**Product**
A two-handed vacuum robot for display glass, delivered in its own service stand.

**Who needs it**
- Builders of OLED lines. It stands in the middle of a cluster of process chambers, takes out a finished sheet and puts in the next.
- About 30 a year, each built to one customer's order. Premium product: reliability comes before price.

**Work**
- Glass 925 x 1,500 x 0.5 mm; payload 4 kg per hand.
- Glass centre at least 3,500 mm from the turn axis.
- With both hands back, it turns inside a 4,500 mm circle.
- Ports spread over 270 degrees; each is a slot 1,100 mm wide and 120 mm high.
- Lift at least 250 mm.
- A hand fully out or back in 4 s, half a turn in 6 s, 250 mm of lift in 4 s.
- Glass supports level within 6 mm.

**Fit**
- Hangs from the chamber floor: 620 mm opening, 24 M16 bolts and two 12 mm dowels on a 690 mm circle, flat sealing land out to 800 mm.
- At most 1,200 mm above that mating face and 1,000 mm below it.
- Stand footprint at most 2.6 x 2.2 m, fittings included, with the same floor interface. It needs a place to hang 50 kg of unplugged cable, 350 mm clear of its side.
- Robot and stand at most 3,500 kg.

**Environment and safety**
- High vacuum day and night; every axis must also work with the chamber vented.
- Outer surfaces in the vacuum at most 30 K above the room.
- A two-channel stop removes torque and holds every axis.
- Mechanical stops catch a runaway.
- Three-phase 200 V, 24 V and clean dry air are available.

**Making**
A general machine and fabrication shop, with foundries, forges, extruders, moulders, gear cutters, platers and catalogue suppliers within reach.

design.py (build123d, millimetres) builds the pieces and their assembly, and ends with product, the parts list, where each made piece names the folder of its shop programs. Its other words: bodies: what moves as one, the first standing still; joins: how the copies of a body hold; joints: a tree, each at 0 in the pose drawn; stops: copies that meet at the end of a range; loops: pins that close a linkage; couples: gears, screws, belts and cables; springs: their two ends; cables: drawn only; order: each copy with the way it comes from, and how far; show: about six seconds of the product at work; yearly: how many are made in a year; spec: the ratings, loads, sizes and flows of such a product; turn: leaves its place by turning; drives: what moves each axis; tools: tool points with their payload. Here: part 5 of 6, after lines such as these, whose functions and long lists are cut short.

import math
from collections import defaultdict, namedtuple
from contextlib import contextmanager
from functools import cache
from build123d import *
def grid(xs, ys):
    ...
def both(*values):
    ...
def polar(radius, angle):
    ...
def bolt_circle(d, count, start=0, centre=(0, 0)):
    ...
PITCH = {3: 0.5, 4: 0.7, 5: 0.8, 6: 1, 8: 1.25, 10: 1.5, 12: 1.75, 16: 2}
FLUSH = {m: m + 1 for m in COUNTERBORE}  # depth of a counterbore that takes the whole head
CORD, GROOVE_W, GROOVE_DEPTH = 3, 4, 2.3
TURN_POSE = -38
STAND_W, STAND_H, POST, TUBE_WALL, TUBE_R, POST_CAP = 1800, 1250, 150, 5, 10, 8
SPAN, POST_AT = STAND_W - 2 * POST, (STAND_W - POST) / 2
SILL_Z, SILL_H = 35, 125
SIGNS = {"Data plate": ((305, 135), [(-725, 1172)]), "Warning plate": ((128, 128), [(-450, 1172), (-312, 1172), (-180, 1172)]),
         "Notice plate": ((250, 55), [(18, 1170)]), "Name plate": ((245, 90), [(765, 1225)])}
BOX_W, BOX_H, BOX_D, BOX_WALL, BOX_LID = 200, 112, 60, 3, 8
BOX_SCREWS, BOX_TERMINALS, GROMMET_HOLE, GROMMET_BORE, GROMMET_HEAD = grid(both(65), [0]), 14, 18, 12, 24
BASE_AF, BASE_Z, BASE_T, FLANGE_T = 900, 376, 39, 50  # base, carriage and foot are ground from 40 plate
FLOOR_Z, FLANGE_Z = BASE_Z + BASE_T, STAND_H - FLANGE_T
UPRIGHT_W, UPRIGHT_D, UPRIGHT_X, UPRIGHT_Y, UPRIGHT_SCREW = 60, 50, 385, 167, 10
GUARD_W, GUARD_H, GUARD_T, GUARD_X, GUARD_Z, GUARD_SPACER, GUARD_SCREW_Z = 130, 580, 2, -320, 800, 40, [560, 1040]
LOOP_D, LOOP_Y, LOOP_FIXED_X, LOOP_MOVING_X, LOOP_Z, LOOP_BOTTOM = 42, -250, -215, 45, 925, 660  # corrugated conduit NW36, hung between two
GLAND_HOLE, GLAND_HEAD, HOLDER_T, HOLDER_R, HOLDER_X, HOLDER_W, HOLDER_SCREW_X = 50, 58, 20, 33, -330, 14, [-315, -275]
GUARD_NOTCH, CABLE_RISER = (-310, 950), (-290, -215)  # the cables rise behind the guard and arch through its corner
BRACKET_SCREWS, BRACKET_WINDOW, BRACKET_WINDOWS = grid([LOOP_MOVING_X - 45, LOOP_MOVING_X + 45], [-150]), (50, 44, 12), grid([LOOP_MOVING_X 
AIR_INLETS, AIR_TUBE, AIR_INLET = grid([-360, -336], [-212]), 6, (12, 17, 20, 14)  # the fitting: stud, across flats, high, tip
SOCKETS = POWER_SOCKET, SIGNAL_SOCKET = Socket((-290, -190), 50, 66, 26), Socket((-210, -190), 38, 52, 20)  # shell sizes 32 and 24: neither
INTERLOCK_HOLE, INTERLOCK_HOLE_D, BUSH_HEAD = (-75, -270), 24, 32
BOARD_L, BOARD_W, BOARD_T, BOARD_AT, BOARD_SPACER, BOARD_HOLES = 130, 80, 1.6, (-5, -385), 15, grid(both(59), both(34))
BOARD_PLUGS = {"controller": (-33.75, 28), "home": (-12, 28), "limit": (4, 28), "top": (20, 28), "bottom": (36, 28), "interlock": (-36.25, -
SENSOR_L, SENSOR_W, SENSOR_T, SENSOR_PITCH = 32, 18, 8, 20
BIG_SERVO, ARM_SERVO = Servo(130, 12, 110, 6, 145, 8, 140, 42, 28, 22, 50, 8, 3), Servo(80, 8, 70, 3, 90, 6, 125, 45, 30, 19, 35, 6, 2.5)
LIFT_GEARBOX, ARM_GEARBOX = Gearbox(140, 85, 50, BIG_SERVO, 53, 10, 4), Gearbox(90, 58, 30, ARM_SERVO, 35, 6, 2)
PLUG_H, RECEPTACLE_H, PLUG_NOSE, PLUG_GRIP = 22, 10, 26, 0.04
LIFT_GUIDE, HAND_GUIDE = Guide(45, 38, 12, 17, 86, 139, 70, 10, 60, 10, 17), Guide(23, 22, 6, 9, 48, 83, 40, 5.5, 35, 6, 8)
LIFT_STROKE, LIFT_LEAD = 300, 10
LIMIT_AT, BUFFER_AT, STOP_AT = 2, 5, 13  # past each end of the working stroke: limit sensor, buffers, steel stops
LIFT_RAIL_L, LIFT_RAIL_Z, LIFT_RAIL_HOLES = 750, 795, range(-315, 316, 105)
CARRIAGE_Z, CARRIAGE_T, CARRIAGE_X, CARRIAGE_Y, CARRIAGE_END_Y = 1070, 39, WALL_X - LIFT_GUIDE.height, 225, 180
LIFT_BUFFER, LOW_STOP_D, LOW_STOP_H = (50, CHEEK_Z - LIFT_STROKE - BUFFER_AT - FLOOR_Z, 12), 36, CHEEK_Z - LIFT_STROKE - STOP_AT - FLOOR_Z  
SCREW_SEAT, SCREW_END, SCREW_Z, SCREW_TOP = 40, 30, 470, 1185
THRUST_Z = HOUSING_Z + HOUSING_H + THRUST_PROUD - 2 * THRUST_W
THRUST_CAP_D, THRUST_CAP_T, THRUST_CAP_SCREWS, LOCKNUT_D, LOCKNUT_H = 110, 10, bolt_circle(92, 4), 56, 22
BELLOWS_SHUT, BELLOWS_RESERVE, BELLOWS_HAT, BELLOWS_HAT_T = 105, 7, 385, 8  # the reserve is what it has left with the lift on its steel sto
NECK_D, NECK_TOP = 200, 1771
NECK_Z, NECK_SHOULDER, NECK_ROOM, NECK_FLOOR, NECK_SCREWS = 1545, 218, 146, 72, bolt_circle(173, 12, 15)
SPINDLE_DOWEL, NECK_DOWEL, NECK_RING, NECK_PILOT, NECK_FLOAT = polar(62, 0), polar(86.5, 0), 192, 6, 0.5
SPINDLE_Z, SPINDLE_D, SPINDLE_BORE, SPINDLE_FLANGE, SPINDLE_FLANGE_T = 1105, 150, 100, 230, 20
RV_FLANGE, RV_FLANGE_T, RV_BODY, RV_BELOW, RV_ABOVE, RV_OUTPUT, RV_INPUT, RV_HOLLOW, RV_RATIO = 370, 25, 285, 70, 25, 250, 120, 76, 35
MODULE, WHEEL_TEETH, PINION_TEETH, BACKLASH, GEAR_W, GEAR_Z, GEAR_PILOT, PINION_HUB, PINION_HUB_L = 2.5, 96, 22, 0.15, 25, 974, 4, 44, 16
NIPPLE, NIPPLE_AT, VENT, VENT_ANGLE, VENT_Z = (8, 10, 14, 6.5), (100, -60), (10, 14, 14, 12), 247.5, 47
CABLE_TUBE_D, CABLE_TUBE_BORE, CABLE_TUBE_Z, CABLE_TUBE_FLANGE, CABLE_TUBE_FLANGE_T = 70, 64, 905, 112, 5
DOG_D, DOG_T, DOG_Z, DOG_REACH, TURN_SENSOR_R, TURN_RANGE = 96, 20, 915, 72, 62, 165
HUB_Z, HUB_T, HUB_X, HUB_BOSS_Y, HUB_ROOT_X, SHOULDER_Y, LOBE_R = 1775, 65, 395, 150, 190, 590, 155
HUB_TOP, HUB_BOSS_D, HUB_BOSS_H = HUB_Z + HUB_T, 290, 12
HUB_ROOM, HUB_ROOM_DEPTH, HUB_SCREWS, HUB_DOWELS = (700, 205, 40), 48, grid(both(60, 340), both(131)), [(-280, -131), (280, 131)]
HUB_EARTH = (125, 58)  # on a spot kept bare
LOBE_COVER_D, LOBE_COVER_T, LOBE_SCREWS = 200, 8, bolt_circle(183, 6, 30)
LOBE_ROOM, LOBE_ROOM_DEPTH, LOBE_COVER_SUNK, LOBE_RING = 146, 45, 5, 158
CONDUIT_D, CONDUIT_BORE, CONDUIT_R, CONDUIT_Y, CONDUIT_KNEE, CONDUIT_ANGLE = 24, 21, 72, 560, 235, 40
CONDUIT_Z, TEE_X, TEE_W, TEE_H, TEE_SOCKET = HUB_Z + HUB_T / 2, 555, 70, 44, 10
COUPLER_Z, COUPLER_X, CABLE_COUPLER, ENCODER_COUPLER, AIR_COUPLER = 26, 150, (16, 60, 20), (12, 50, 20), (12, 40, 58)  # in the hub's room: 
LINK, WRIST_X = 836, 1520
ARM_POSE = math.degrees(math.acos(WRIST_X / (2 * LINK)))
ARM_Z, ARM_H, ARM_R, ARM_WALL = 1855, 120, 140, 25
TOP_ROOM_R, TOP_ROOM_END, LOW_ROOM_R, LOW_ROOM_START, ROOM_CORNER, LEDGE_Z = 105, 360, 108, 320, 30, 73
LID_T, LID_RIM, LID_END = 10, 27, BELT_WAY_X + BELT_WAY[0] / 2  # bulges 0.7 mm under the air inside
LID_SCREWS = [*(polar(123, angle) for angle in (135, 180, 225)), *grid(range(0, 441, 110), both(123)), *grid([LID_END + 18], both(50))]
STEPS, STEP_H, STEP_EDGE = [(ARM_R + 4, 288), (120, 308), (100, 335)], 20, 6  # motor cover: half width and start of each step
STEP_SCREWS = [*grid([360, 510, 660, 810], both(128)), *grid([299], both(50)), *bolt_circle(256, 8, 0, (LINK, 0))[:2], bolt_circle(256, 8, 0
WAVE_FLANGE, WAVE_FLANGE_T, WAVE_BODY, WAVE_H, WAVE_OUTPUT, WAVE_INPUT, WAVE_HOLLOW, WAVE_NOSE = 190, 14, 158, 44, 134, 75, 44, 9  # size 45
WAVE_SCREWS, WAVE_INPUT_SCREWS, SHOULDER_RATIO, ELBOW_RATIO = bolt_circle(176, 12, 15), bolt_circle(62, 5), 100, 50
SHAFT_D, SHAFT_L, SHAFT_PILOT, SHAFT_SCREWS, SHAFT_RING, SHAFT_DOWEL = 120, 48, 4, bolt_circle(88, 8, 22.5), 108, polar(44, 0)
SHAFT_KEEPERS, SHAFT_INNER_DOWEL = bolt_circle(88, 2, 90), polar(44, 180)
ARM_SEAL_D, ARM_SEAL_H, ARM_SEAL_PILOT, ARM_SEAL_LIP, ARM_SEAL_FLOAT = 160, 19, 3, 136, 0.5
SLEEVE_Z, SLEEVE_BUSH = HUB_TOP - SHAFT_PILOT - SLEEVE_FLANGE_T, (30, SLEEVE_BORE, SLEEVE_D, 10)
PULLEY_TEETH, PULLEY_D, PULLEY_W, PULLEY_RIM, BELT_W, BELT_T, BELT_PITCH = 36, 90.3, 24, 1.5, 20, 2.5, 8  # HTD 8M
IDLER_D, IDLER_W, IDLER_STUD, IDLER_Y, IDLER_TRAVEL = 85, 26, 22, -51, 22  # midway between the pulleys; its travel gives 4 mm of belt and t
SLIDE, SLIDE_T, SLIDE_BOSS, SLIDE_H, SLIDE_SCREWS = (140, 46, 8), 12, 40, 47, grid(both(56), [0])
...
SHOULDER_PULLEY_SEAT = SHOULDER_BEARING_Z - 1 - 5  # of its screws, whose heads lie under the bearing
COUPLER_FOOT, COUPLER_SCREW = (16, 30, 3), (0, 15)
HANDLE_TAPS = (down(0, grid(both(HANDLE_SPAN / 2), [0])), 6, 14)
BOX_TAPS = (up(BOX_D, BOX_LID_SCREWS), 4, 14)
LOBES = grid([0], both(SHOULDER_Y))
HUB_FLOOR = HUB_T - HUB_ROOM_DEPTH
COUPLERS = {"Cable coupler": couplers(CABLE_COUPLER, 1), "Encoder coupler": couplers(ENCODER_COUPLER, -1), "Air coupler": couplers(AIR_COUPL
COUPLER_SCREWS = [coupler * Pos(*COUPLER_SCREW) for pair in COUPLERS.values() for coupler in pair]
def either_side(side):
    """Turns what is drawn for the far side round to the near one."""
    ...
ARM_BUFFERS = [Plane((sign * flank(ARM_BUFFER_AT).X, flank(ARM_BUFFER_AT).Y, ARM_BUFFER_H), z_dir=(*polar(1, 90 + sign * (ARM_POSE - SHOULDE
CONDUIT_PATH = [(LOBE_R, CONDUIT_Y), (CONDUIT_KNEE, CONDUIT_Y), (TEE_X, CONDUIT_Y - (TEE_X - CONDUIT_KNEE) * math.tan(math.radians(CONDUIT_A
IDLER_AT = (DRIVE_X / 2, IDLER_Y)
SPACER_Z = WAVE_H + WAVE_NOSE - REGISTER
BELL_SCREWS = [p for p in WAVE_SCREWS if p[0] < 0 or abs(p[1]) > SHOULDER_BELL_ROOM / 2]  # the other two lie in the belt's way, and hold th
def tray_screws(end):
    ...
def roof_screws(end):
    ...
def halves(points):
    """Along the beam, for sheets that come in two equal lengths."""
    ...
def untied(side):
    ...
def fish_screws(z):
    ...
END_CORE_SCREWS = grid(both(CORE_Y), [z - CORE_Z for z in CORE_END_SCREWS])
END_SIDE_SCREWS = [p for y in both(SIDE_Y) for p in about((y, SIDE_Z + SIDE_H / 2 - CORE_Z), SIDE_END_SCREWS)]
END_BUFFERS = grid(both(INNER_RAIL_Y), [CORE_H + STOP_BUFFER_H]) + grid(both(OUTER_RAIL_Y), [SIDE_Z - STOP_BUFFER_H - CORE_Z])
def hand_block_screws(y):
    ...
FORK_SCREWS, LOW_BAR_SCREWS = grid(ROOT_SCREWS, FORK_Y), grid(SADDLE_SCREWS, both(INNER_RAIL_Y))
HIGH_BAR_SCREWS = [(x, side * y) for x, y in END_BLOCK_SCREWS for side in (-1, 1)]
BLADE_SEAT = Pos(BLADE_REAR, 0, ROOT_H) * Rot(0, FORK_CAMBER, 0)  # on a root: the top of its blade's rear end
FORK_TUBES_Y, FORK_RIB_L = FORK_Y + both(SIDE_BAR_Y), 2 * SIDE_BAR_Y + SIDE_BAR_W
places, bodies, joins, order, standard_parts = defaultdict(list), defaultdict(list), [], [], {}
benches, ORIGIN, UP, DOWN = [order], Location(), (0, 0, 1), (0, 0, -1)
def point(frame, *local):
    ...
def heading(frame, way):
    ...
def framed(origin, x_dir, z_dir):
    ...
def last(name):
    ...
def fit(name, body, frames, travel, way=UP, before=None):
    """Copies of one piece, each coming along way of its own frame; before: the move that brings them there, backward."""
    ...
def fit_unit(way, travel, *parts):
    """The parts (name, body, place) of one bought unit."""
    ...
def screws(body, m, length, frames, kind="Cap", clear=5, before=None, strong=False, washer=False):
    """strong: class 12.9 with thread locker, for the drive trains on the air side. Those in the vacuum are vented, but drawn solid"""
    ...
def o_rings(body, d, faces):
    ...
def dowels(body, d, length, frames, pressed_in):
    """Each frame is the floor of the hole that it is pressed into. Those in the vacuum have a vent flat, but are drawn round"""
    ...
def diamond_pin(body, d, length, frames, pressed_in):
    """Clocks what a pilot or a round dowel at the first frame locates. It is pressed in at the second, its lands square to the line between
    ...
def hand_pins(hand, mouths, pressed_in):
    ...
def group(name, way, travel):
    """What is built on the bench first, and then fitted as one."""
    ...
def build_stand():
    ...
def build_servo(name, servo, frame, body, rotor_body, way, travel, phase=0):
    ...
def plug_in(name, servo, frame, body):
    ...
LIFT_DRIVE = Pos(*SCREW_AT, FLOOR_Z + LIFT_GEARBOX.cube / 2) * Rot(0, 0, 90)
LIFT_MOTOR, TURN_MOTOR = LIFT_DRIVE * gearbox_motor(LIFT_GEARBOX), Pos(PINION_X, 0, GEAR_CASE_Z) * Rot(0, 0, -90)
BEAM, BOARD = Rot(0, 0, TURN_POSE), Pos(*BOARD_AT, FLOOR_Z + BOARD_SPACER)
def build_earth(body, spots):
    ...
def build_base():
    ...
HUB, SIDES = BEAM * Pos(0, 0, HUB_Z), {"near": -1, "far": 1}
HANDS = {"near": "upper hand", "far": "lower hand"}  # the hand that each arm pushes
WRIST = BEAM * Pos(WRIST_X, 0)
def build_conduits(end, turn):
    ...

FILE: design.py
def build_hub():
    with group("hub", UP, 60):
        fit("Hub", "beam", [HUB], 10)
        build_conduits("rear", 0)
        build_conduits("front", 180)
        for name, pair in COUPLERS.items():
            fit(name, "beam", on(HUB, pair), HUB_ROOM_DEPTH + 5)
        screws("beam", 4, 10, [HUB * hole * Pos(0, 0, COUPLER_FOOT[2]) for hole in COUPLER_SCREWS])
        build_earth("beam", [HUB * Pos(*HUB_EARTH, HUB_FLOOR) * Rot(0, 0, 90)])
        for side in SIDES.values():
            yoke = BEAM * either_side(side) * Pos(0, 0, HUB_TOP)
            dowels("beam", 16, 40, on(yoke, up(-20, ARM_STOP_DOWELS)), "Hub-1")
            fit("Arm stop", "beam", [yoke], 40)
            screws("beam", 12, 40, on(yoke, up(ARM_STOP_T - FLUSH[12], ARM_STOP_SCREWS)))
            fit("Arm buffer", "beam", on(yoke, ARM_BUFFERS), 25)
        o_rings("beam", NECK_RING, on(BEAM, down(NECK_TOP)))
        o_rings("beam", SHAFT_RING, on(BEAM, up(HUB_TOP - SHAFT_PILOT, LOBES)))
        for lobe in LOBES:
            diamond_pin("beam", 8, 20, on(BEAM, up(HUB_TOP - SHAFT_PILOT - 10, about(lobe, [(0, 0), SHAFT_DOWEL]))), "Hub-1")
        dowels("beam", 8, 24, on(BEAM, up(HUB_TOP - 12, HUB_DOWELS)), "Hub-1")
    screws("beam", 12, 45, on(HUB, up(HUB_FLOOR, NECK_SCREWS)), strong=True, washer=True)
    fit("Hub O-ring", "beam", on(BEAM, up(HUB_TOP - GROOVE_DEPTH / 2)), 20)


def shoulder_frame(arm):
    return BEAM * Pos(0, SIDES[arm] * SHOULDER_Y)


def arm_frame(arm):
    return shoulder_frame(arm) * Pos(0, 0, ARM_Z) * Rot(0, 0, SIDES[arm] * ARM_POSE)

def forearm_frame(arm):
    return arm_frame(arm) * Pos(LINK, 0, FOREARM_Z - ARM_Z) * Rot(0, 0, -2 * SIDES[arm] * ARM_POSE)


def arm_motor(arm):
    return arm_frame(arm) * Pos(DRIVE_X, 0, ARM_GEARBOX_Z) * gearbox_motor(ARM_GEARBOX)


def build_joint(name, arm, case, output, link):
    """Seal, reducer and output shaft. The seal runs on a bearing of its own, and floats in its bore until the reducer clamps it."""
    body, rotor, inward = f"{arm} upper arm", f"{arm} {name.lower()} input", heading(case, UP)
    seal, shaft = case * Pos(0, 0, -ARM_SEAL_PILOT - ARM_SEAL_H), output * Pos(0, 0, SHAFT_PILOT - SHAFT_L)
    fit_unit(inward, 30, ("Arm seal housing", body, seal), ("Arm seal sleeve", link, seal))
    fit_unit(inward, 110, (f"{name} reducer case", body, case), (f"{name} reducer output", link, output), (f"{name} reducer input", rotor, case))
    if name == "Elbow":
        fit("Pulley spacer", rotor, on(case, up(SPACER_Z)), 50)
        fit("Elbow bell", body, [case], BELL_H)
        screws(body, 6, 70, on(case, up(BELL_FLANGE, WAVE_SCREWS)), strong=True, washer=True)
        fit_unit(inward, 30, ("Bell bearing outer", body, case * Pos(0, 0, BELL_BEARING_Z)), ("Bell bearing inner", rotor, case * Pos(0, 0, BELL_BEARING_Z)))
        joins.append([last("Bell bearing outer"), last("Elbow bell"), "press"])
    else:
        screws(body, 6, 25, on(case, up(WAVE_FLANGE_T, [p for p in WAVE_SCREWS if p not in BELL_SCREWS])), strong=True)
    with group(f"{arm} {name.lower()} shaft", heading(case, DOWN), 60):
        fit("Joint shaft", link, [shaft], 10)
        diamond_pin(link, 8, 20, on(shaft, up(SHAFT_L - 11, [(0, 0), SHAFT_INNER_DOWEL])), last("Joint shaft"))
    screws(link, 6, 60, on(shaft, down(0, SHAFT_KEEPERS)), "Sunk")


def build_shoulder_bell(arm):
    """The bearing drops into the warmed pulley, and its inner ring slides on the bell's spigot."""
    body, rotor, frame = f"{arm} upper arm", f"{arm} shoulder input", arm_frame(arm)
    pulley, clamp = frame * Pos(0, 0, HIGH_PULLEY_Z), frame * Pos(0, SLACK_R, TRAY_Z)
    fit("Shoulder pulley", rotor, [pulley], 50)
    screws(rotor, 5, 16, on(pulley, up(SHOULDER_PULLEY_SEAT, WAVE_INPUT_SCREWS)), clear=PULLEY_W, strong=True)
    fit_unit(UP, 40, *[(f"Shoulder bearing {ring}", carrier, pulley * Pos(0, 0, SHOULDER_BEARING_Z)) for ring, carrier in (("outer", rotor), ("inner", body))])
    joins.append([last("Shoulder bearing outer"), last("Shoulder pulley"), "press"])
    fit("Shoulder bell", body, on(frame, up(ARM_WALL)), ARM_H)
    screws(body, 6, 70, on(frame, up(ARM_WALL + BELL_FLANGE, BELL_SCREWS)), clear=30, strong=True, washer=True)
    fit("Cable clamp", body, [clamp], 20)
    screws(body, 4, 12, on(clamp, up(CABLE_CLAMP[2] - FLUSH[4], [CABLE_CLAMP_SCREW])))


def build_belts(arm, elbow):
    """The elbow is timed here, with the shafts' dowels in line: five holes against 36 teeth set its pulley to 0.3 mm at the wrist, which the leaves take."""
    body, frame, margin = f"{arm} upper arm", arm_frame(arm), (PULLEY_W - BELT_W) / 2
    slide = frame * Pos(*IDLER_AT, ARM_WALL)
    fit("Shoulder belt", body, on(frame, up(HIGH_PULLEY_Z + margin)), 50)
    fit("Elbow belt", body, on(frame, up(LOW_PULLEY_Z + margin, [(DRIVE_X, 0)])), 30, DOWN)
    build_shoulder_bell(arm)
    pulley = elbow * Pos(0, 0, SPACER_Z + PULLEY_SPACER_L - REGISTER)
    fit("Reducer pulley", f"{arm} elbow input", [pulley], 50)
    screws(f"{arm} elbow input", 5, 100, on(pulley, up(PULLEY_W - FLUSH[5], WAVE_INPUT_SCREWS)), strong=True)
    with group(f"{arm} idler", UP, ARM_H):
        fit("Idler slide", body, [slide], 10)
        fit("Idler", body, on(slide, up(SLIDE_H)), 30)
    screws(body, 6, 25, on(slide, up(SLIDE_T, SLIDE_SCREWS)), strong=True, washer=True)


def build_arm(arm):
    body, frame, drive = f"{arm} upper arm", arm_frame(arm), arm_frame(arm) * Pos(DRIVE_X, 0)
    box, elbow_z = drive * Pos(0, 0, ARM_GEARBOX_Z), ARM_H - ARM_WALL
    fit("Cable sleeve", "beam", on(shoulder_frame(arm), up(SLEEVE_Z)), 20)
    with group(f"{arm} arm", UP, 140):
        fit("Upper arm", body, [frame], 10)
        build_joint("Shoulder", arm, frame * Pos(0, 0, ARM_WALL), shoulder_frame(arm) * Pos(0, 0, ARM_Z + ARM_WALL), "beam")
        elbow = frame * Pos(LINK, 0, elbow_z) * Rot(180, 0, 0)
        build_joint("Elbow", arm, elbow, forearm_frame(arm) * Pos(0, 0, ARM_Z + elbow_z - FOREARM_Z) * Rot(180, 0, 0), f"{arm} forearm")
        with group(f"{arm} drive", DOWN, 110):
            fit_unit(UP, 10, ("Arm gearbox case", body, box), ("Arm gearbox input", f"{arm} rotor", arm_motor(arm)), ("Arm gearbox output", f"{arm} drive shaft", box))
            build_servo("Arm servo", ARM_SERVO, arm_motor(arm), body, f"{arm} rotor", DOWN, 45)
            screws(body, 6, 20, on(arm_motor(arm), down(-ARM_SERVO.thick, servo_screws(ARM_SERVO))), strong=True)
            plug_in("Arm servo", ARM_SERVO, arm_motor(arm), body)
            fit("Drive plate", body, on(drive, up(LEDGE_Z - DRIVE_PLATE_T)), 45)
            screws(body, 6, 20, on(drive, up(LEDGE_Z, gearbox_screws(ARM_GEARBOX))), "Sunk")
            for pulley in on(drive, up(HIGH_PULLEY_Z) + down(LOW_PULLEY_Z + PULLEY_W)):
                fit("Drive pulley", f"{arm} drive shaft", [pulley], 35)
                screws(f"{arm} drive shaft", 6, 30, on(pulley, along_y(1, ARM_SERVO.shaft / 2 + 30, [(0, PULLEY_W / 2)])), "Set")
        screws(body, 6, 20, on(drive, down(LEDGE_Z - DRIVE_PLATE_T, DRIVE_SCREWS)), strong=True, washer=True)
        build_belts(arm, elbow)
        fit("Cover O-ring", body, on(frame, up(GROOVE_DEPTH / 2)), 70, DOWN)
        fit("Motor cover", body, [frame], 70, DOWN)
        screws(body, 6, 25, on(frame, down(FLUSH[6] - STEP_H, STEP_SCREWS)))
    lobe, cover_z = shoulder_frame(arm), HUB_Z + LOBE_COVER_SUNK
    screws("beam", 10, 80, on(lobe, down(HUB_Z + LOBE_ROOM_DEPTH, SHAFT_SCREWS)), clear=LOBE_ROOM_DEPTH + 20, before=point(BEAM, 0, SIDES[arm] * STAND_W / 2, 0), strong=True, washer=True)
    o_rings("beam", LOBE_RING, on(lobe, down(cover_z)))
    fit("Lobe cover", "beam", on(lobe, down(cover_z)), 20)
    screws("beam", 5, 16, on(lobe, down(cover_z - LOBE_COVER_T, LOBE_SCREWS)), "Sunk")
    joins.append([*fit("Sleeve bush", "beam", on(lobe, up(ARM_Z + TRAY_Z)), 30), last("Cable sleeve"), "press"])
    fit("Lid O-ring", body, on(frame, up(ARM_H - GROOVE_DEPTH / 2)), 20)
    fit("Arm lid", body, on(frame, up(ARM_H)), 20)
    screws(body, 5, 20, on(frame, up(ARM_H + LID_T, LID_SCREWS)), "Sunk")


def build_forearm(arm):
    body, frame = f"{arm} forearm", forearm_frame(arm)
    wrist, lid = frame * Pos(LINK, 0), frame * Pos(FOREARM_LID_X, 0)
    with group(f"{arm} forearm", UP, 30):
        fit("Forearm", body, [frame], 10)
        o_rings(body, SHAFT_RING, on(frame, down(SHAFT_PILOT)))
        diamond_pin(body, 8, 20, on(frame, down(SHAFT_PILOT + 10, [(0, 0), SHAFT_DOWEL])), last("Forearm"))
        fit("Forearm lid", body, on(lid, up(FOREARM_T - FOREARM_LID_T)), 10)
        screws(body, 4, 10, on(lid, up(FOREARM_T, FOREARM_LID_SCREWS)), "Button")
        for k in (2, 1):
            place = wrist * Pos(0, 0, FOREARM_T - k * WRIST_BEARING_W)
            fit_unit(UP, 35, ("Wrist bearing outer", body, place), ("Wrist bearing inner", HANDS[arm], place))
        fit("Wrist cap", body, on(wrist, up(FOREARM_T)), 10)
        screws(body, 4, 12, on(wrist, up(FOREARM_T + WRIST_CAP_T, WRIST_CAP_SCREWS)), "Sunk")
    screws(body, 10, 80, on(frame, up(FOREARM_T - ELBOW_SCREW_SUNK, SHAFT_SCREWS)), strong=True, washer=True)
    o_rings(body, ELBOW_CAP_RING, on(frame, up(FOREARM_T)))
    fit("Elbow cap", body, on(frame, up(FOREARM_T)), 10)
    screws(body, 5, 16, on(frame, up(FOREARM_T + ELBOW_CAP_T, ELBOW_CAP_SCREWS)), "Sunk")


def standing(frame, y, z0, z1):
    return frame * framed((0, y, (z0 + z1) / 2), (1, 0, 0), (0, -1, 0))


def build_hand_rail(face, hand):
    fit("Hand rail", "beam", [face], 20)
    screws("beam", 6, 25, on(face, up(HAND_GUIDE.rail_h - HAND_GUIDE.rail_sunk, grid(HAND_RAIL_HOLES, [0]))))
    for x in BLOCK_X:
        fit("Hand block", hand, [face * Pos(WRIST_X + x, 0)], 450, (1, 0, 0))


def build_stop(face):
    fit("Stop block", "beam", [face * Pos(BEAM_FRONT, 0)], 20)
    screws("beam", 8, 55, on(face * Pos(BEAM_FRONT, 0), up(STOP_H - FLUSH[8], STOP_SCREWS)))
    fit("Hand buffer", "beam", on(face, along_x(1, BEAM_FRONT + STOP_L, [(0, STOP_BUFFER_H)])), 20)


def length_names(arm, member):
    return {"rear": f"{arm.title()} {member}", "front": f"{arm.title()} front {member}"}


def build_fish_plate(side, y, z):
    plate = BEAM * framed((BEAM_JOINT, side * y, z), (1, 0, 0), (0, -side, 0))
    fit("Fish plate", "beam", [plate], 20)
    screws("beam", 8, 20, on(plate, up(FISH_PLATE[2] - FLUSH[8], FISH_SCREWS)), clear=FISH_PLATE[2], before=(0, 0, 200))


def build_core():
    fit("Beam seat", "beam", on(BEAM, up(HUB_TOP)), 10)
    for arm, side in SIDES.items():
        bar = BEAM * Pos(0, side * CORE_Y, CORE_Z)
        for end, name in length_names(arm, "core bar").items():
            with group(name.lower(), UP, 20):
                fit(name, "beam", [bar], 10)
                dowels("beam", 8, 24, on(bar, down(12, grid(CORE_DOWELS[end], [0]))), last(name))
    screws("beam", 12, 70, on(BEAM, down(HUB_TOP + SEAT_SUNK, SEAT_SCREWS)))
    for side in TIES:
        build_fish_plate(side, CORE_IN, CORE_FISH_Z)
    fit("Beam rib", "beam", [BEAM * framed((x, 0, CORE_Z), (0, 1, 0), (1, 0, 0)) for x in RIB_X], CORE_H + 10, (0, 1, 0))
    for side in TIES:
        screws("beam", 10, 70, on(BEAM, along_y(side, side * CORE_OUT, grid(untied(side), TIE_Z))), "Sunk")
        saddle = WRIST * either_side(side) * Pos(0, 0, SADDLE_Z)
        build_hand_rail(BEAM * Pos(0, side * INNER_RAIL_Y, CORE_TOP - RAIL_SEAT), "lower hand")
        fit("Saddle", "lower hand", [saddle], 20)
        screws("lower hand", 6, 16, on(saddle, up(BLOCK_GRIP, hand_block_screws(INNER_RAIL_Y))))
        build_stop(BEAM * Pos(0, side * INNER_RAIL_Y, CORE_TOP))
    hand_pins("lower hand", on(WRIST, down(SADDLE_Z, grid(HANGER_PINS, [HANGER_Y]))), last("Saddle"))
    fit("Hanger", "lower hand", [standing(WRIST, HANGER_Y, KEEL_Z + KEEL_T, SADDLE_Z)], SADDLE_Z - KEEL_Z, (0, -1, 0))
    screws("lower hand", 8, 20, on(WRIST, up(SADDLE_Z + SADDLE_T - FLUSH[8], grid(HANGER_SCREWS, [HANGER_Y]))))


def build_side(arm, tie):
    side = SIDES[arm]
    under, shoe = BEAM * Pos(0, side * OUTER_RAIL_Y, SIDE_Z) * Rot(180, 0, 0), WRIST * either_side(side) * Pos(0, 0, SHOE_TOP - SHOE_T)
    fit(tie, "beam", [BEAM * framed((x, side * CORE_OUT, sum(TIE_Z) / 2), (1, 0, 0), (0, side, 0)) for x in TIES[side]], 20)
    with group(f"{arm} side beam", heading(BEAM, (0, side, 0)), 40):
        for name in length_names(arm, "side beam").values():
            fit(name, "beam", on(BEAM, up(SIDE_Z, [(0, side * SIDE_Y)])), 20)
        if side < 0:
            build_fish_plate(side, SIDE_IN, SIDE_FISH_Z)
        build_hand_rail(under * Pos(0, 0, -RAIL_SEAT), "upper hand")
        with group(f"{arm} shoe", heading(BEAM, (0, side, 0)), 110):
            fit("Shoe", "upper hand", [shoe], 10)
            hand_pins("upper hand", on(shoe, up(SHOE_T, grid(PANEL_PINS, [PANEL_Y]))), last("Shoe"))
            fit("Side panel", "upper hand", [standing(WRIST, side * PANEL_Y, SHOE_TOP, WING_Z)], 20, (0, 1, 0))
            screws("upper hand", 8, 25, on(shoe, down(FLUSH[8], grid(PANEL_SCREWS, [PANEL_Y]))))
            hand_pins("upper hand", on(WRIST, up(WING_Z, grid(PANEL_PINS, [side * PANEL_Y]))), last("Side panel"))
        screws("upper hand", 6, 16, on(shoe, down(SHOE_T - BLOCK_GRIP, hand_block_screws(OUTER_RAIL_Y))))
        build_stop(under)
        if side < 0:
            fit("Gutter", "beam", [BEAM * Pos(x, -SIDE_IN, CORE_Z) * either_side(side) for x in halves([0])], 100, DOWN)
            screws("beam", 5, 10, on(BEAM, along_y(1, SHEET_T - SIDE_IN, grid(halves(GUTTER_SCREWS), [GUTTER_SCREW_Z]))), "Button")
        else:
            fit("Side girder", "beam", on(BEAM, up(GIRDER_Z, [(0, GIRDER_IN)])), 70, (0, -1, 0))
            screws("beam", 8, 25, on(BEAM, along_y(-1, GIRDER_IN, GIRDER_SCREWS + fish_screws(SIDE_FISH_Z))), "Sunk")
        fit("Roof strip", "beam", [BEAM * Pos(x, side * SIDE_Y, BEAM_TOP) * either_side(side) for x in halves([0])], 30)
        screws("beam", 5, 10, on(BEAM, up(BEAM_TOP + SHEET_T, grid(halves(STRIP_SCREWS), [side * SIDE_Y]))), "Button")
    screws("beam", 10, 130, on(BEAM, along_y(side, side * (SIDE_IN + SIDE_WALL), grid(TIES[side], TIE_Z))))


def build_beam():
    with group("beam", UP, 200):
        build_core()
        build_side("near", "Beam tie")
        build_side("far", "Short beam tie")
        for end, sign, x in (("front", -1, BEAM_FRONT), ("rear", 1, BEAM_REAR)):
            plate = BEAM * framed((x, 0, CORE_Z), (0, sign, 0), (sign, 0, 0))
            with group(f"{end} end plate", heading(plate, UP), 60):
                fit("End plate", "beam", [plate], 10)
                if sign > 0:
                    fit("Hand buffer", "beam", on(plate, down(BUFFER_RECESS_DEPTH, END_BUFFERS)), 25)
            screws("beam", 10, 30, on(plate, up(END_T - FLUSH[10], END_CORE_SCREWS)))
            screws("beam", 6, 25, on(plate, up(END_T - FLUSH[6], END_SIDE_SCREWS)))
            fit(f"{end.title()} tray", "beam", on(BEAM, up(CORE_Z - SHEET_T)), 80, DOWN)
            screws("beam", 5, 10, on(BEAM, down(CORE_Z - SHEET_T, tray_screws(end))), "Button")
        with group("keel", DOWN, WRIST_PLATE_Z - KEEL_Z + 20):
            fit("Keel", "lower hand", on(WRIST, up(KEEL_Z)), 10)
            for y in (HANGER_Y, RISER_Y):
                hand_pins("lower hand", on(WRIST, up(KEEL_Z + KEEL_T, grid(HANGER_PINS, [y]))), "Keel-1")
            fit("Riser", "lower hand", [standing(WRIST, RISER_Y, KEEL_Z + KEEL_T, WRIST_PLATE_Z)], 20, (0, 1, 0))
            screws("lower hand", 8, 25, on(WRIST, down(KEEL_Z + FLUSH[8], grid(HANGER_SCREWS, [RISER_Y]))))
            hand_pins("lower hand", on(WRIST, up(WRIST_PLATE_Z, grid(HANGER_PINS, [RISER_Y]))), "Riser-1")
        screws("lower hand", 8, 25, on(WRIST, down(KEEL_Z + FLUSH[8], grid(HANGER_SCREWS, [HANGER_Y]))))
    screws("beam", 12, 70, on(BEAM, up(CORE_Z - SEAT_SUNK, HUB_SCREWS)))
    screws("beam", 5, 10, on(BEAM, up(CORE_Z, grid(both(TEE_X), [0]))), "Button")
    hatch = BEAM * Pos(0, 0, CORE_Z)
    o_rings("beam", HATCH_RING, [hatch])
    fit("Beam hatch", "beam", [hatch], BEAM_TOP - CORE_Z + 10)
    screws("beam", 6, 20, on(hatch, up(HATCH_T, HATCH_SCREWS)))
    for end in ROOFS:
        fit(f"{end.title()} roof", "beam", on(BEAM, up(BEAM_TOP)), 30)
        screws("beam", 5, 10, on(BEAM, up(BEAM_TOP + SHEET_T, roof_screws(end))), "Button")


def build_wrist(arm, carrier):
    """The plate that carries a wrist pin comes down on its upright, and the pin into the forearm's bearings."""
    hand, frame, at = HANDS[arm], WRIST * either_side(SIDES[arm]), [(0, SHOULDER_Y)]
    with group(f"{arm} wrist", UP, 60):
        fit(carrier, hand, on(frame, up(WRIST_PLATE_Z)), 10)
        fit("Wrist pin", hand, on(frame, up(PIN_Z, at)), 20, DOWN)
        screws(hand, 10, 30, on(frame, up(WRIST_PLATE_Z + WRIST_PLATE_T, at)), "Sunk")
        if arm == "near":
            hand_pins(hand, on(frame, up(WING_Z, WRIST_LINK_PINS)), last(carrier))
            fit("Near wing", hand, on(WRIST, up(WING_Z)), 20)
            screws(hand, 8, 35, on(frame, down(WRIST_PLATE_Z + FLUSH[8], WRIST_LINK_SCREWS)))


def blade_frame(bar):
    return bar * Pos(0, 0, BAR_FLOOR) * BLADE_SEAT


def build_forks(hand, bar):
    """Shimmed, and with their sag, the forks hold the pads level within 3.5 mm, empty or under 4 kg; the lower ones ring at 5.5 Hz, the upper at 4.7."""
    top = blade_frame(bar)
    fit("Root shim", hand, on(bar, up(BAR_FLOOR - SHIM_T, grid(SHIM_X, FORK_Y))), BAR_H)
    with group(f"{hand} forks", UP, BAR_H):
        roots = fit("Fork root", hand, on(bar, up(BAR_FLOOR, grid([0], FORK_Y))), 10)
        blades = fit("Fork blade", hand, on(top, up(0, grid([0], FORK_Y))), TONGUE_L + 10, (-1, 0, 0))
        joins.extend([blade, root, "glue"] for blade, root in zip(blades, roots))
        fit("Fork rib", hand, on(top, up(-BLADE_H, grid(FORK_RIB_X, [0]))), 40, DOWN)
        tubes = blades + fit("Fork side bar", hand, on(top, up(0, grid([0], both(SIDE_BAR_Y)))), 30)
        screws(hand, 4, 8, on(top, up(BLADE_WALL - BLADE_H, grid(FORK_RIB_X, FORK_TUBES_Y))), clear=BLADE_H)
        for name, closed, ys, sign, x in (("Blade plug", blades, FORK_Y, -1, -BLADE_L), ("Side bar plug", tubes[-2:], both(SIDE_BAR_Y), -1, -BLADE_L), ("Side bar plug", tubes[-2:], both(SIDE_BAR_Y), 1, 0)):
            plugs = fit(name, hand, [top * framed((x - sign * TUBE_PLUG_T, y, -BLADE_H / 2), (0, 1, 0), (sign, 0, 0)) for y in ys], 10)
            joins.extend([plug, tube, "glue"] for plug, tube in zip(plugs, closed))
        pads = fit("Glass pad", hand, on(top, up(0, grid(PAD_X, FORK_TUBES_Y))), 10)
        joins.extend([pad, tube, "snap"] for pad, tube in zip(pads, tubes * len(PAD_X)))
    fit("Fork clamp", hand, on(bar, up(BAR_H - CLAMP_T)), 20)
    screws(hand, 8, 75, on(bar, up(BAR_H, FORK_SCREWS)), "Sunk")


def build_hands():
    build_wrist("far", "Wrist plate")
    screws("lower hand", 8, 30, on(WRIST, up(WRIST_PLATE_Z + WRIST_PLATE_T - FLUSH[8], grid(HANGER_SCREWS, [RISER_Y]))))
    build_wrist("near", "Wrist link")
    fit("Far wing", "upper hand", on(WRIST, up(WING_Z)), 30)
    screws("upper hand", 8, 40, on(WRIST, up(WING_Z + WING_T - FLUSH[8], grid(PANEL_SCREWS, both(PANEL_Y)))))
    low, high = WRIST * Pos(0, 0, LOW_BAR_Z), WRIST * Pos(0, 0, HIGH_BAR_Z)
    hand_pins("lower hand", on(low, up(0, grid(SADDLE_PINS, [INNER_RAIL_Y]))), last("Saddle"))
    fit("Lower cross bar", "lower hand", [low], 30)
    screws("lower hand", 8, 60, on(low, up(BAR_H - BAR_SUNK, LOW_BAR_SCREWS)))
    build_forks("lower hand", low)
    fit("End block", "upper hand", on(WRIST, up(WING_Z + WING_T)), 100)
    fit("End block", "upper hand", on(WRIST, down(HIGH_BAR_Z)), 100, DOWN)
    fit("Upper cross bar", "upper hand", [high], 30)
    screws("upper hand", 10, 160, on(high, up(BAR_H - BAR_SUNK, HIGH_BAR_SCREWS)))
    build_forks("upper hand", high)


build_stand()
build_base()
build_hub()
for arm in SIDES:
    build_arm(arm)
build_beam()
for arm in SIDES:
    build_forearm(arm)
build_hands()


# ======== The pieces

# Cut edges are broken 0.3 to 0.5 before the coat: by the chamfer mill, the grinder or the tumbler, and by hand where these don't reach; drawn square
ALUMINIUM, MILD_STEEL, STAINLESS = "aluminium 6061-T6", "mild steel S235", "stainless steel 304"
MADE = [
    (MILD_STEEL, "#101114 paint", ["Stand post", "Post cap", "Top rail", "Bottom rail", "Knee brace", "Floor brace", "Post pad", "Side arm", "Side arm cap", "Side rod", "Lashing lug", "Deck plate"]),
    ("aluminium 5052-H32", "white paint", list(SIGNS)),
    (MILD_STEEL, "#8c8f8c paint", ["Base plate", "Frame wall", "Frame upright"]),
    (MILD_STEEL, "#303236 paint", ["Carriage plate", "Carriage cheek", "Carriage gusset"]),
    ("steel DC01", "#4a5866 paint", ["Rear cover", "Front cover"]),
    (MILD_STEEL, "#4a5866 paint", ["Base door"]),
    ("steel DC01", "#b4b6b6 paint", ["Cable guard"]),
    ("FR4", "#1c46a8 plastic", ["Interface board"]),
    ("steel C45", "blackened steel", ["Thrust cap", "Spindle", "Cable tube", "Turn dog", "Low stop", "High stop", "Lift prop"]),
    ("steel C45", "steel", ["Screw housing"]),
    ("alloy steel 42CrMo4", "steel", ["Centre gear", "Pinion", "Turn stop", "Stop driver"]),
    ("stainless steel 420", "stainless steel", ["Joint shaft"]),
    (ALUMINIUM, "#17181a paint", ["Gear case"]),
    (STAINLESS, "stainless steel", ["Tube foot", "Lift tube", "Collar", "Seal cap", "Neck", "Conduit", "Conduit stub", "Conduit flange", "Conduit tee", "Tee cover", "Conduit stay", "Wrist pin",
                                    "Front tray", "Rear tray", "Gutter", "Front roof", "Rear roof", "Roof strip", "Root shim"]),
    (ALUMINIUM, "aluminium", ["Chamber flange", "Hub", "Lobe cover", "Upper arm", "Arm lid", "Motor cover", "Cable sleeve", "Pulley spacer", "Drive plate", "Forearm", "Forearm lid", "Elbow cap", "Wrist cap",
                              "Beam seat", "Near core bar", "Far core bar", "Near side beam", "Far side beam", "Beam rib", "Beam tie", "End plate", "Stop block", "Shoe", "Side panel", "Near wing", "Far wing",
                              "End block", "Upper cross bar", "Lower cross bar", "Saddle", "Hanger", "Keel", "Riser", "Wrist plate", "Fork clamp", "Fork root",
                              "Loop holder", "Loop bracket", "Elbow bell", "Idler slide", "Beam hatch", "Side girder", "Short beam tie", "Wrist link",
                              "Near front core bar", "Far front core bar", "Near front side beam", "Far front side beam", "Fish plate", "Arm stop", "Shoulder bell"]),
    (ALUMINIUM, "#6a6a6e anodised aluminium", ["Fork blade", "Fork side bar", "Fork rib", "Blade plug", "Side bar plug"]),
    ("rubber NBR", "black rubber", ["Turn buffer"]),
    ("rubber FKM", "black rubber", ["Glass pad"])]


def tapped(*holes):
    return [{"male": False, "d": m, "pitch": PITCH[m], "from": point(place, 0, 0, 0), "to": point(place, 0, 0, -depth)} for mouths, m, depth in holes for place in mouths]


def stud(m, length=None):
    return [{"male": True, "d": m, "pitch": PITCH[m], "from": [0, 0, 0], "to": [0, 0, -(length or 1.5 * m)]}]


def locknut_thread(male, z0, z1):
    return [{"male": male, "d": SCREW_SEAT, "pitch": 1.5, "from": [0, 0, z0], "to": [0, 0, z1]}]


def unit(bought, **parts):
    """Each part: finish, grams, and its threads if it has any."""
    return {name.replace("_", " "): {"bought": bought, "finish": finish, "grams": grams, **({"threads": threads[0]} if threads else {})} for name, (finish, grams, *threads) in parts.items()}


def soft(bought, material, name, grams, *threads):
    return {name: {**unit(bought, part=("black rubber", grams, *threads))["part"], "material": material}}


def laid_ring(path):
    """Half a per cent shorter than its groove."""
    return f"FKM O-ring {CORD} mm, {0.995 * path().wire().length / math.pi - CORD:.0f} bore"


def block_threads(guide):
    return tapped((up(guide.height, block_screws(guide)), guide.block_screw, guide.thread))


BLACK, STEEL = "#141416 paint", "steel"
BOUGHT = {
    **unit("AC servo motor 200 V 3 kW 3000 rpm, 9.55 N m, 130 flange, with shaft seal, 24 V 16 N m brake and absolute encoder",
           Main_servo_stator=(BLACK, 7600), Main_servo_rotor=(STEEL, 3000), Main_servo_brake=(BLACK, 1900), Main_servo_encoder=(BLACK, 400)),
    **unit("AC servo motor 200 V 1 kW 3000 rpm, 3.18 N m, 80 flange, with 24 V brake and absolute encoder",
           Arm_servo_stator=(BLACK, 2000), Arm_servo_rotor=(STEEL, 900), Arm_servo_brake=(BLACK, 750), Arm_servo_encoder=(BLACK, 200)),
    **unit("keyed right-angle power plug, shell 18, three phases, earth and brake", Motor_plug=("black plastic", 40)),
    **unit("keyed right-angle encoder plug, shell 13, nine poles", Encoder_plug=("black plastic", 25)),
    **unit("hypoid bevel gearbox 4:1, size 140, 30 mm keyed hollow shaft", Lift_gearbox_case=(BLACK, 12000, tapped(*gearbox_taps(LIFT_GEARBOX))), Lift_gearbox_input=(STEEL, 280), Lift_gearbox_output=(STEEL, 2000)),
    **unit("spiral bevel gearbox 2:1, size 90, 19 mm through shaft", Arm_gearbox_case=("aluminium", 2200, tapped(*gearbox_taps(ARM_GEARBOX))), Arm_gearbox_input=(STEEL, 180), Arm_gearbox_output=(STEEL, 850)),

    **unit("ground ball screw 50 x 10 with flanged nut", Ball_screw=(STEEL, 9700, locknut_thread(True, THRUST_Z - LOCKNUT_H - 8 - SCREW_Z, THRUST_Z - SCREW_Z)), Ball_nut=(STEEL, 2700)),
    **unit("precision locknut M40 x 1.5 with axial locking screws", Locknut=("blackened steel", 190, locknut_thread(False, 0, LOCKNUT_H))),
    **unit("angular-contact thrust bearing 40TAC72, 40 x 72 x 15", Thrust_bearing_outer=(STEEL, 195), Thrust_bearing_inner=(STEEL, 80)),
    **unit(f"linear guide rail THK HSR45, {LIFT_RAIL_L} long", Lift_rail=(STEEL, 7850)),
    **unit("linear guide block THK HSR45R", Lift_block=(STEEL, 2600, block_threads(LIFT_GUIDE))),
    **unit(f"linear guide rail THK HSR25, stainless, {HAND_RAIL_L} long", Hand_rail=("stainless steel", 11200)),  # two lengths, butted away from the beam's joint; drawn as one
    **unit("linear guide block THK HSR25R, stainless, vacuum grease", Hand_block=("stainless steel", 540, block_threads(HAND_GUIDE))),  # 27.6 kN every way: 19,000 km and more under the upper hand
    **unit(f"edge-welded stainless bellows 320 x 375, {BELLOWS_SHUT} shut, 340 stroke, with flanges",
           Bellows_top_flange=("stainless steel", 13600), Bellows_core=("stainless steel", 2600), Bellows_bottom_flange=("stainless steel", 7600, tapped(BELLOWS_TAPS))),
    **unit("hollow cycloidal reducer 35:1, 1960 N m, with main bearings, RV-200C class",
           Turn_reducer_case=("blackened steel", 32000, tapped(RV_CASE_TAPS)), Turn_reducer_output=(STEEL, 21000, tapped(RV_OUTPUT_TAPS, RV_TUBE_TAPS)), Turn_reducer_input=(STEEL, 3000, tapped(RV_INPUT_TAPS))),
    **unit("thin ball bearing 61840 C3, 200 x 250 x 24", Steady_bearing_outer=(STEEL, 1850), Steady_bearing_inner=(STEEL, 850)),
    **unit("sealed ball bearing 61815, 75 x 95 x 10", Bell_bearing_outer=(STEEL, 100), Bell_bearing_inner=(STEEL, 50)),
    **unit("sealed ball bearing 61811, 55 x 72 x 9", Shoulder_bearing_outer=(STEEL, 55), Shoulder_bearing_inner=(STEEL, 28)),
    **unit("magnetic-fluid hollow-shaft vacuum seal 200 x 260 x 70, with its O-rings and slit shaft clamp",
           Main_seal_housing=("stainless steel", 7500), Main_seal_sleeve=("stainless steel", 4400, tapped(SEAL_CLAMP_TAP))),
    **unit("magnetic-fluid hollow-shaft vacuum seal 120 x 160 x 19, with its bearing and O-rings", Arm_seal_housing=("stainless steel", 850), Arm_seal_sleeve=("stainless steel", 370)),
    **{name: piece for joint, ratio in (("Shoulder", SHOULDER_RATIO), ("Elbow", ELBOW_RATIO)) for name, piece in unit(
        f"hollow strain wave reducer size 45, {ratio}:1, with cross-roller bearing",
        **{f"{joint} reducer case": (STEEL, 3600), f"{joint} reducer output": (STEEL, 2500, tapped(WAVE_OUTPUT_TAPS, WAVE_KEEPER_TAPS)), f"{joint} reducer input": (STEEL, 700, tapped(WAVE_INPUT_TAPS))}).items()},
    **unit("timing pulley 36-8M-20, bored 44 with register and five holes", Reducer_pulley=("aluminium", 290)),
    **unit("timing pulley 36-8M-20, bored 44 with register, five holes and a 72 bearing seat", Shoulder_pulley=("aluminium", 205)),
    **unit("timing pulley 36-8M-20, bored 19 with keyway", Drive_pulley=("aluminium", 370, tapped(PULLEY_TAP))),
    **unit("smooth idler roller 85 x 26 on two sealed bearings, M12 stud", Idler=("aluminium", 520, stud(12, IDLER_STUD))),
    **soft(f"timing belt HTD {2 * DRIVE_X + BELT_PITCH * (PULLEY_TEETH + 1)}-8M-20", "rubber CR", "Shoulder belt", 120),
    **soft(f"timing belt HTD {2 * (LINK - DRIVE_X) + BELT_PITCH * PULLEY_TEETH}-8M-20", "rubber CR", "Elbow belt", 130),
    **soft("radial lip seal 70 x 85 x 8", "rubber NBR", "Lip seal", 30),
    **soft(laid_ring(hub_ring_path), "rubber FKM", "Hub O-ring", 24),
    **soft(laid_ring(lid_ring_path), "rubber FKM", "Lid O-ring", 17),
    **soft(laid_ring(cover_ring_path), "rubber FKM", "Cover O-ring", 21),
    **soft("push-in cable bush, 24 hole, 40 long", "rubber EPDM", "Cable bush", 18),
    **unit("serrated lock washer DIN 6798 A 6.4", Lock_washer=("zinc steel", 0.4)),
    **unit("crimp ring terminal M6 for 4 mm2", Earth_lug=("copper", 3)),
    **soft("snap-in grommet, 18 hole, 5 wall", "rubber EPDM", "Grommet", 3),
    **soft("polyurethane buffer 50 x 40, 90 Shore A, with M12 stud", "TPU", "Lift buffer", 130, stud(LIFT_BUFFER[2])),
    **soft("hollow FKM buffer 30 x 65, 60 Shore A, with M6 stud", "rubber FKM", "Hand buffer", 65, stud(HAND_BUFFER[2])),  # gives 43 mm in a runaway, and takes 15 J
    **soft("FKM buffer 50 x 40, 90 Shore A, with M10 stud", "rubber FKM", "Arm buffer", 170, stud(ARM_BUFFER[2])),  # gives 13.5 mm at 18 kN while the hand's give 43
    **soft("push-in edge bush, 64 hole", "rubber EPDM", "Tube bush", 20),
    **soft("push-in edge bush, 36 hole", "rubber EPDM", "Sleeve bush", 6),
    **unit("nylon cable clamp for three leads, 23 x 8 way, for one M4", Cable_clamp=("black plastic", 5)),
    **soft("push-in gland for corrugated conduit NW36, 50 hole", "rubber EPDM", "Loop gland", 20),
    **unit("grease nipple M8", Grease_nipple=("zinc steel", 8, stud(NIPPLE[0], NIPPLE[0]))),
    **unit("breather plug M10", Vent_plug=("brass", 20, stud(VENT[0], VENT[0]))),
    **unit("bored-through push-in fitting M12 for 6 mm tube", Air_inlet=("brass", 30, stud(AIR_INLET[0], AIR_INLET[0]))),
    **unit("push-in union for 6 mm tube, in its clip", Air_coupler=("black plastic", 10)),
    **unit("keyed in-line power plug and socket, 16 across, 250 V 20 A with leading earth, in their clip", Cable_coupler=("black plastic", 35)),
    **unit("keyed in-line encoder plug and socket, 12 across, eight poles, in their clip", Encoder_coupler=("black plastic", 20)),
    **unit("stainless compression union for 24 mm tube, long body", Conduit_union=("stainless steel", 400)),
    "Wrist bearing outer": {"bought": "BEARING 6205"}, "Wrist bearing inner": {"bought": "BEARING 6205"},  # open, stainless, with vacuum grease
    **unit("flat inductive proximity sensor 24 V PNP, 4 mm", Proximity_sensor=("#1d3fb0 plastic", 25)),
    **unit("keyed circular power socket, shell size 32, key position N, with leading earth", Socket=("#5a5c48 paint", 110)),
    **unit("keyed circular signal socket, shell size 24, key position W", Signal_socket=("#5a5c48 paint", 65)),
    **unit("bow handle 160, M6", Handle=("aluminium", 110, tapped(HANDLE_TAPS))),
    **unit("tongue-operated safety switch with two positive-opening contacts", Door_switch=("black plastic", 90)),
    **unit("straight tongue for the safety switch", Door_tongue=("stainless steel", 25)),
    **unit("hexagon spacer M6 x 40", Guard_spacer=("zinc steel", 25, stud(6) + tapped((up(GUARD_SPACER), 6, 15)))),
    **unit("hexagon spacer M4 x 15", Board_spacer=("brass", 5, stud(4) + tapped((up(BOARD_SPACER), 4, 10)))),
    **unit("die-cast terminal box 200 x 112 x 60", Interlock_box=("#b9b7b4 paint", 620, tapped(BOX_TAPS))),
    **unit("terminal box lid with four-pole socket", Interlock_lid=("#b9b7b4 paint", 330)),
    **unit("four-pole shorting plug", Interlock_plug=("white plastic", 90))}

# ======== Axes

ALONG_BEAM, HAND_STROKE, SHOULDER_SWEEP = heading(BEAM, (1, 0, 0)), 2 * WRIST_X, round(180 - 2 * ARM_POSE, 2)
# The ranges of lift, shoulders and hands run from buffer to buffer; the controller keeps them to the working strokes.
LIFT_RANGE, HAND_RANGE = [-LIFT_STROKE - BUFFER_AT, BUFFER_AT], [-HAND_STROKE - HAND_OVERRUN, HAND_OVERRUN]
joints = [{"name": "lift", "type": "slide", "on": "stand", "moves": "carriage", "at": [0, 0, CARRIAGE_Z], "axis": [0, 0, 1], "range": LIFT_RANGE}]
couples, loops, drives = [], [], []
stops = [{"joint": "lift", "at": at, "between": pair} for at, pair in zip(LIFT_RANGE, (["Carriage cheek-1", "Lift buffer-1"], ["Lift buffer-3", "Chamber flange-1"]))]


def hinge(name, parent, child, frame, **more):
    joints.append({"name": name, "type": "hinge", "on": parent, "moves": child, "at": point(frame, 0, 0, 0), "axis": heading(frame, UP), **more})


def geared(follower, driver, between, **how):
    couples.append({"follows": follower, "drive": driver, "between": between, **how})


hinge("ball screw", "stand", "ball screw", LIFT_DRIVE)
hinge("lift rotor", "stand", "lift rotor", LIFT_MOTOR)
hinge("turn", "carriage", "beam", Pos(0, 0, SPINDLE_Z), range=[-TURN_RANGE - TURN_POSE, TURN_RANGE - TURN_POSE])
hinge("centre gear", "carriage", "centre gear", Pos(0, 0, GEAR_Z))
hinge("turn rotor", "carriage", "turn rotor", TURN_MOTOR)
geared("ball screw", "lift", ["Ball screw-1", "Ball nut-1"], ratio=-360 / LIFT_LEAD, unit=True)
geared("lift rotor", "ball screw", ["Lift gearbox input-1", "Lift gearbox output-1"], ratio=LIFT_GEARBOX.ratio, unit=True)
geared("centre gear", "turn", ["Turn reducer input-1", "Turn reducer output-1"], ratio=RV_RATIO, unit=True)
geared("turn rotor", "centre gear", ["Pinion-1", "Centre gear-1"], ratio=-WHEEL_TEETH / PINION_TEETH)
# Ratings: the motor's torque through the gearing at 85 % (lift), 80 % (turn) and 70 % (arms); the drives limit the peaks to what the gearing bears.
# The lift carries 13.3 kN, of which the air on the bellows takes 9.6 once the chamber is pumped; its brake holds 16 N m against 5.3.
drives.append({"joint": "lift", "by": ["Main servo stator-1", "Main servo rotor-1"], "rated": 20000, "peak": 45000, "speed": 125, "brake": True})
drives.append({"joint": "turn", "by": ["Main servo stator-2", "Main servo rotor-2"], "rated": 1150, "peak": 3400, "speed": 78, "brake": True})
for k, (arm, side) in enumerate(SIDES.items(), 1):
    link, hand, frame = f"{arm} upper arm", HANDS[arm], arm_frame(arm)
    swing = sorted([-side * SHOULDER_OVERRUN, side * (SHOULDER_SWEEP + SHOULDER_OVERRUN)])
    hinge(f"{arm} shoulder", "beam", link, frame, range=swing)
    stops += [{"joint": f"{arm} shoulder", "at": at, "between": [f"Upper arm-{k}", f"Arm buffer-{buffer}"]} for at, buffer in zip(swing, (2 * k - 1, 2 * k))]
    hinge(f"{arm} elbow", link, f"{arm} forearm", forearm_frame(arm))
    for name, x in (("shoulder input", 0), ("drive shaft", DRIVE_X), ("elbow input", LINK)):
        hinge(f"{arm} {name}", link, f"{arm} {name}", frame * Pos(x, 0, HIGH_PULLEY_Z))
    hinge(f"{arm} rotor", link, f"{arm} rotor", arm_motor(arm))
    joints.append({"name": hand, "type": "slide", "on": "beam", "moves": hand, "at": point(WRIST, 0, 0, CORE_TOP), "axis": ALONG_BEAM, "range": HAND_RANGE})
    loops.append({"between": [f"{arm} forearm", hand], "at": point(forearm_frame(arm), LINK, 0, FOREARM_T / 2), "axis": [0, 0, 1]})
    geared(f"{arm} shoulder input", f"{arm} shoulder", [f"Shoulder reducer input-{k}", f"Shoulder reducer output-{k}"], ratio=SHOULDER_RATIO, unit=True)
    geared(f"{arm} drive shaft", f"{arm} shoulder input", [f"Drive pulley-{2 * k - 1}", f"Shoulder pulley-{k}"], belt=f"Shoulder belt-{k}", ratio=1)
    geared(f"{arm} rotor", f"{arm} drive shaft", [f"Arm gearbox input-{k}", f"Arm gearbox output-{k}"], ratio=ARM_GEARBOX.ratio, unit=True)
    geared(f"{arm} elbow input", f"{arm} drive shaft", [f"Reducer pulley-{k}", f"Drive pulley-{2 * k}"], belt=f"Elbow belt-{k}", ratio=1)
    geared(f"{arm} elbow", f"{arm} elbow input", [f"Elbow reducer output-{k}", f"Elbow reducer input-{k}"], ratio=-1 / ELBOW_RATIO, unit=True)
    drives.append({"joint": f"{arm} shoulder", "by": [f"Arm servo stator-{k}", f"Arm servo rotor-{k}"], "rated": 445, "peak": 980, "speed": 90, "brake": True})
for hand, meets, front, rear in (("lower hand", "Saddle-1", 1, 5), ("upper hand", "Shoe-1", 3, 7)):
    stops += [{"joint": hand, "at": at, "between": [meets, f"Hand buffer-{k}"]} for at, k in zip(HAND_RANGE, (front, rear))]

# ======== Cables

X = (1, 0, 0)
MAIN_POWER, ARM_POWER, ENCODER, LEAD = 11, 8, 6, 4
LANES = {"turn power": (0, 0), **dict(zip(("home", "near power", "near encoder", "near air", "turn encoder", "limit", "far air", "far encoder", "far power", "earth"), bolt_circle(24, 10)))}  # in the loop's conduit


def way_points(body, frame, *stations):
    return [[body, point(frame, *at), heading(frame, way)] for at, way in stations]


def bends(body, frame, radius, *corners):
    """Way points at both ends of a polyline, and of each of its rounded corners."""
    p = [Vector(corner) for corner in corners]
    ways = [(b - a).normalized() for a, b in zip(p, p[1:])]
    stations = [(p[0], ways[0])]
    for corner, before, after in zip(p[1:], ways, ways[1:]):
        reach = radius * math.tan(math.radians(before.get_angle(after)) / 2)
        stations += [(corner - before * reach, before), (corner + after * reach, after)]
    return way_points(body, frame, *stations, (p[-1], ways[-1]))


def cable(d, *legs, finish="black rubber"):
    return {"d": d, "finish": finish, "through": [station for leg in legs for station in leg]}


def nose(servo, frame, k):
    """Where the cable enters a motor's power plug (0) or encoder plug (1)."""
    return Vector(point(frame * servo_plugs(servo)[k], PLUG_NOSE, 0, PLUG_H - 8))


def pin(socket, k):
    """The back of the power socket (0) or the signal socket (1)."""
    return Vector(*about(SOCKETS[socket].at, [polar(11, 72 * k)])[0], BASE_Z + 20)


def board_plug(name):
    return Vector(point(BOARD, *BOARD_PLUGS[name], BOARD_T + 8))


FIXED_GLAND, MOVING_GLAND, ARCH_Z = Vector(LOOP_FIXED_X, LOOP_Y), Vector(LOOP_MOVING_X, LOOP_Y), LOOP_Z + 2 * HOLDER_T


def level(spot, z):
    return Vector(spot.X, spot.Y, z)


def beyond(spot, start, end):
    """Where a line comes out that enters at spot, in a bundle that turns through half a circle from start to end."""
    way = (Vector(end) - start).normalized()
    return spot + way * 2 * ((start + end) / 2 - spot).dot(way)


def half_circle(bodies, start, end, z, rise):
    crown = level((start + end) / 2, z + rise * (end - start).length / 2)
    stations = [(level(start, z), (0, 0, rise)), (crown, end - start), (level(end, z), (0, 0, -rise))]
    return [way_points(body, ORIGIN, station)[0] for body, station in zip(bodies, stations)]


def hanging_loop(fixed, moving, z):
    return [*way_points("stand", ORIGIN, (level(fixed, z), DOWN)), *half_circle(("stand", "stand", "carriage"), fixed, moving, LOOP_BOTTOM + (LOOP_MOVING_X - LOOP_FIXED_X) / 2, -1),
            *way_points("carriage", ORIGIN, (level(moving, z), UP))]


def through_loop(lane, window):
    """Up behind the guard, through the conduit, and over to a window of the bracket: the way points, and where it rises and comes down."""
    moving = MOVING_GLAND + LANES[lane]
    fixed = beyond(moving, MOVING_GLAND, FIXED_GLAND)
    riser, drop = beyond(fixed, FIXED_GLAND, CABLE_RISER), beyond(moving, MOVING_GLAND, BRACKET_WINDOWS[window])
    return [*way_points("stand", ORIGIN, (level(riser, FLOOR_Z + 200), UP)), *half_circle(3 * ["stand"], riser, fixed, ARCH_Z, 1), *hanging_loop(fixed, moving, LOOP_Z),
            *half_circle(3 * ["carriage"], moving, drop, ARCH_Z, 1)], riser, drop


def rising(start):
    return way_points("stand", ORIGIN, (start, UP), (level(start, FLOOR_Z + 15), UP))


Route = namedtuple("Route", "d end coupler column stub lobe finish")
ARM_LINES = {"power": Route(ARM_POWER, 1, CABLE_COUPLER, (10, 5), (5, 0), (0, 21), "black rubber"), "encoder": Route(ENCODER, -1, ENCODER_COUPLER, (10, 5), (4, 4), (0, 22), "black rubber"),
             "air": Route(AIR_TUBE, -1, AIR_COUPLER, (12, 14), (4, -4), (8, 15), "#2f6fd0 plastic")}


def slack_loop(d, lane):
    """Out of the sleeve's bush and round the bell's top to the clamp. It winds and unwinds as the arm swings, and is drawn at mid-stroke"""
    out, r, y, high, low = SLEEVE_BUSH[0] / 2, SLACK_R + lane * SLACK_PITCH, lane * SLACK_PITCH, TRAY_Z + 4 + d / 2, TRAY_Z + d / 2 + 0.1
    return [((out - 3.1 * d, y, high - 3.1 * d), UP), ((out, y, high), X), ((out + r - SLACK_R / 2, -SLACK_R / 2, high - 2), (0, -1, 0)), ((out, -r, low), (-1, 0, 0)),
            ((-r, 0, low), (0, 1, 0)), ((-CABLE_CLAMP[0] / 2, r, low), X), ((CABLE_CLAMP[0] / 2, r, low), X)]


def inside_arm(arm, kind):
    """The air comes out beyond the motor, and flows back over it."""
    frame = arm_frame(arm)
    plug = lambda k: (point(frame.inverse(), *nose(ARM_SERVO, arm_motor(arm), k)), X)
    return way_points(f"{arm} upper arm", frame, *{
        "power": [*slack_loop(ARM_POWER, 0), ((90, 66, 109.5), X), ((175, 74, 82), (1, 0, -0.45)), ((300, 70, 43), X), ((450, 64, 32), (1, -0.1, -0.1)), plug(0)],
        "encoder": [*slack_loop(ENCODER, -1), ((78, 0, 109), (0.2, -1, 0)), ((98, -56, 108), (0.7, -1, -0.2)), ((145, -90, 75), (1, -0.2, -0.6)), ((200, -92, 56), (1, 0, -0.2)),
                    ((300, -75, 43), (1, 0.15, -0.1)), ((450, -64, 32), (1, 0.1, -0.1)), plug(1)],
        "air": [*slack_loop(AIR_TUBE, 1), ((90, 77, 109), (1, 0.1, 0)), ((175, 87, 98), (1, 0, -0.3)), ((250, 88, 70), (1, 0, -0.5)), ((340, 88, 42), (1, 0, -0.15)),
                ((640, 86, 20), X), ((690, 36, 20), (0, -1, 0))]}[kind])


def up_to_column(lane, mouth):
    """Through the loop, and under the gear case to the cable tube's mouth."""
    loop, riser, drop = through_loop(lane, 1)
    under = CABLE_TUBE_Z - 55 + LANES[lane][1]
    return loop, riser, [level(drop, LOOP_Z), level(drop, under), level(mouth, under), mouth]


def arm_line(arm, kind):
    """Two lengths that meet at a coupler in the hub. Power goes on through the rear conduit, encoder and air through the front one."""
    side, line, index = SIDES[arm], ARM_LINES[kind], SIDES[arm] > 0
    at = lambda x, y, z=CONDUIT_Z + line.stub[1]: (line.end * x, side * y, z)
    (_, length, lane), (y, _), (aside, low), radius, high = line.coupler, line.stub, line.lobe, 3.1 * line.d, HUB_Z + HUB_FLOOR + COUPLER_Z
    start = Vector(*AIR_INLETS[index], BASE_Z - AIR_INLET[2]) if kind == "air" else pin(kind == "encoder", 2 + index)
    loop, _, corners = up_to_column(f"{arm} {kind}", Vector(point(BEAM, *at(*line.column, CABLE_TUBE_Z - 10))))
    knee, corner = CONDUIT_PATH[1:3]
    return [cable(line.d, rising(start), loop, bends("carriage", ORIGIN, radius, *corners),
                  bends("beam", BEAM, radius, at(*line.column, NECK_TOP - 30), at(*line.column, high), at(70, lane, high), at(COUPLER_X - length / 2, lane, high)), finish=line.finish),
            cable(line.d, bends("beam", BEAM, radius, at(COUPLER_X + length / 2, lane, high), at(205, lane, high), at(315, y), at(TEE_X, y), at(TEE_X, 45)),
                  bends("beam", BEAM, CONDUIT_R, at(TEE_X, 120), at(*corner), at(*knee), at(LOBE_ROOM / 2 + 5, CONDUIT_Y)),
                  way_points("beam", BEAM, (at(29, SHOULDER_Y - 11 + aside, HUB_Z + low), (-line.end, 0.4 * side, 0)), (at(5, SHOULDER_Y - 1 + aside, HUB_Z + 47), UP)),
                  inside_arm(arm, kind), finish=line.finish)]


def floor_run(d, start, end, *corners, height=FLOOR_Z + 30):
    """Up from start, level through the corners, and down to end."""
    return bends("stand", ORIGIN, 3.2 * d, start, *[(x, y, height) for x, y in [(start.X, start.Y), *corners, (end.X, end.Y)]], end)


def lift_sensor_lead(sensor, plug, lane):
    start, end, z = Vector(point(sensor, -SENSOR_L / 2, 0, SENSOR_T / 2)), board_plug(plug), FLOOR_Z + 40
    y, front = UPRIGHT_Y - 18 * lane, -250 - 8 * lane
    return cable(LEAD, bends("stand", ORIGIN, 13, start, start - (0, 0, 30), (start.X, y, start.Z - 90), (start.X, y, z), (start.X, front, z), (end.X, front, z), level(end, z), end))


def interlock_lead(lane):
    start, (x, y), z = board_plug("interlock") + (2.5 * lane, 0, 0), about(INTERLOCK_HOLE, [(3 * lane, 0)])[0], SILL_Z + SILL_H / 2
    return cable(5, floor_run(5, start, Vector(x, y, BASE_Z - 10), height=FLOOR_Z + 48),
                 way_points("stand", ORIGIN, ((x + 20 * lane, y - 130, 70 + 15 * lane), (0.2, -1, -0.5)), ((3 * lane, 30 - SPAN / 2, z), (0, -1, 0)), ((3 * lane, BOX_TERMINALS - BOX_D - STAND_W / 2, z), (0, -1, 0))))
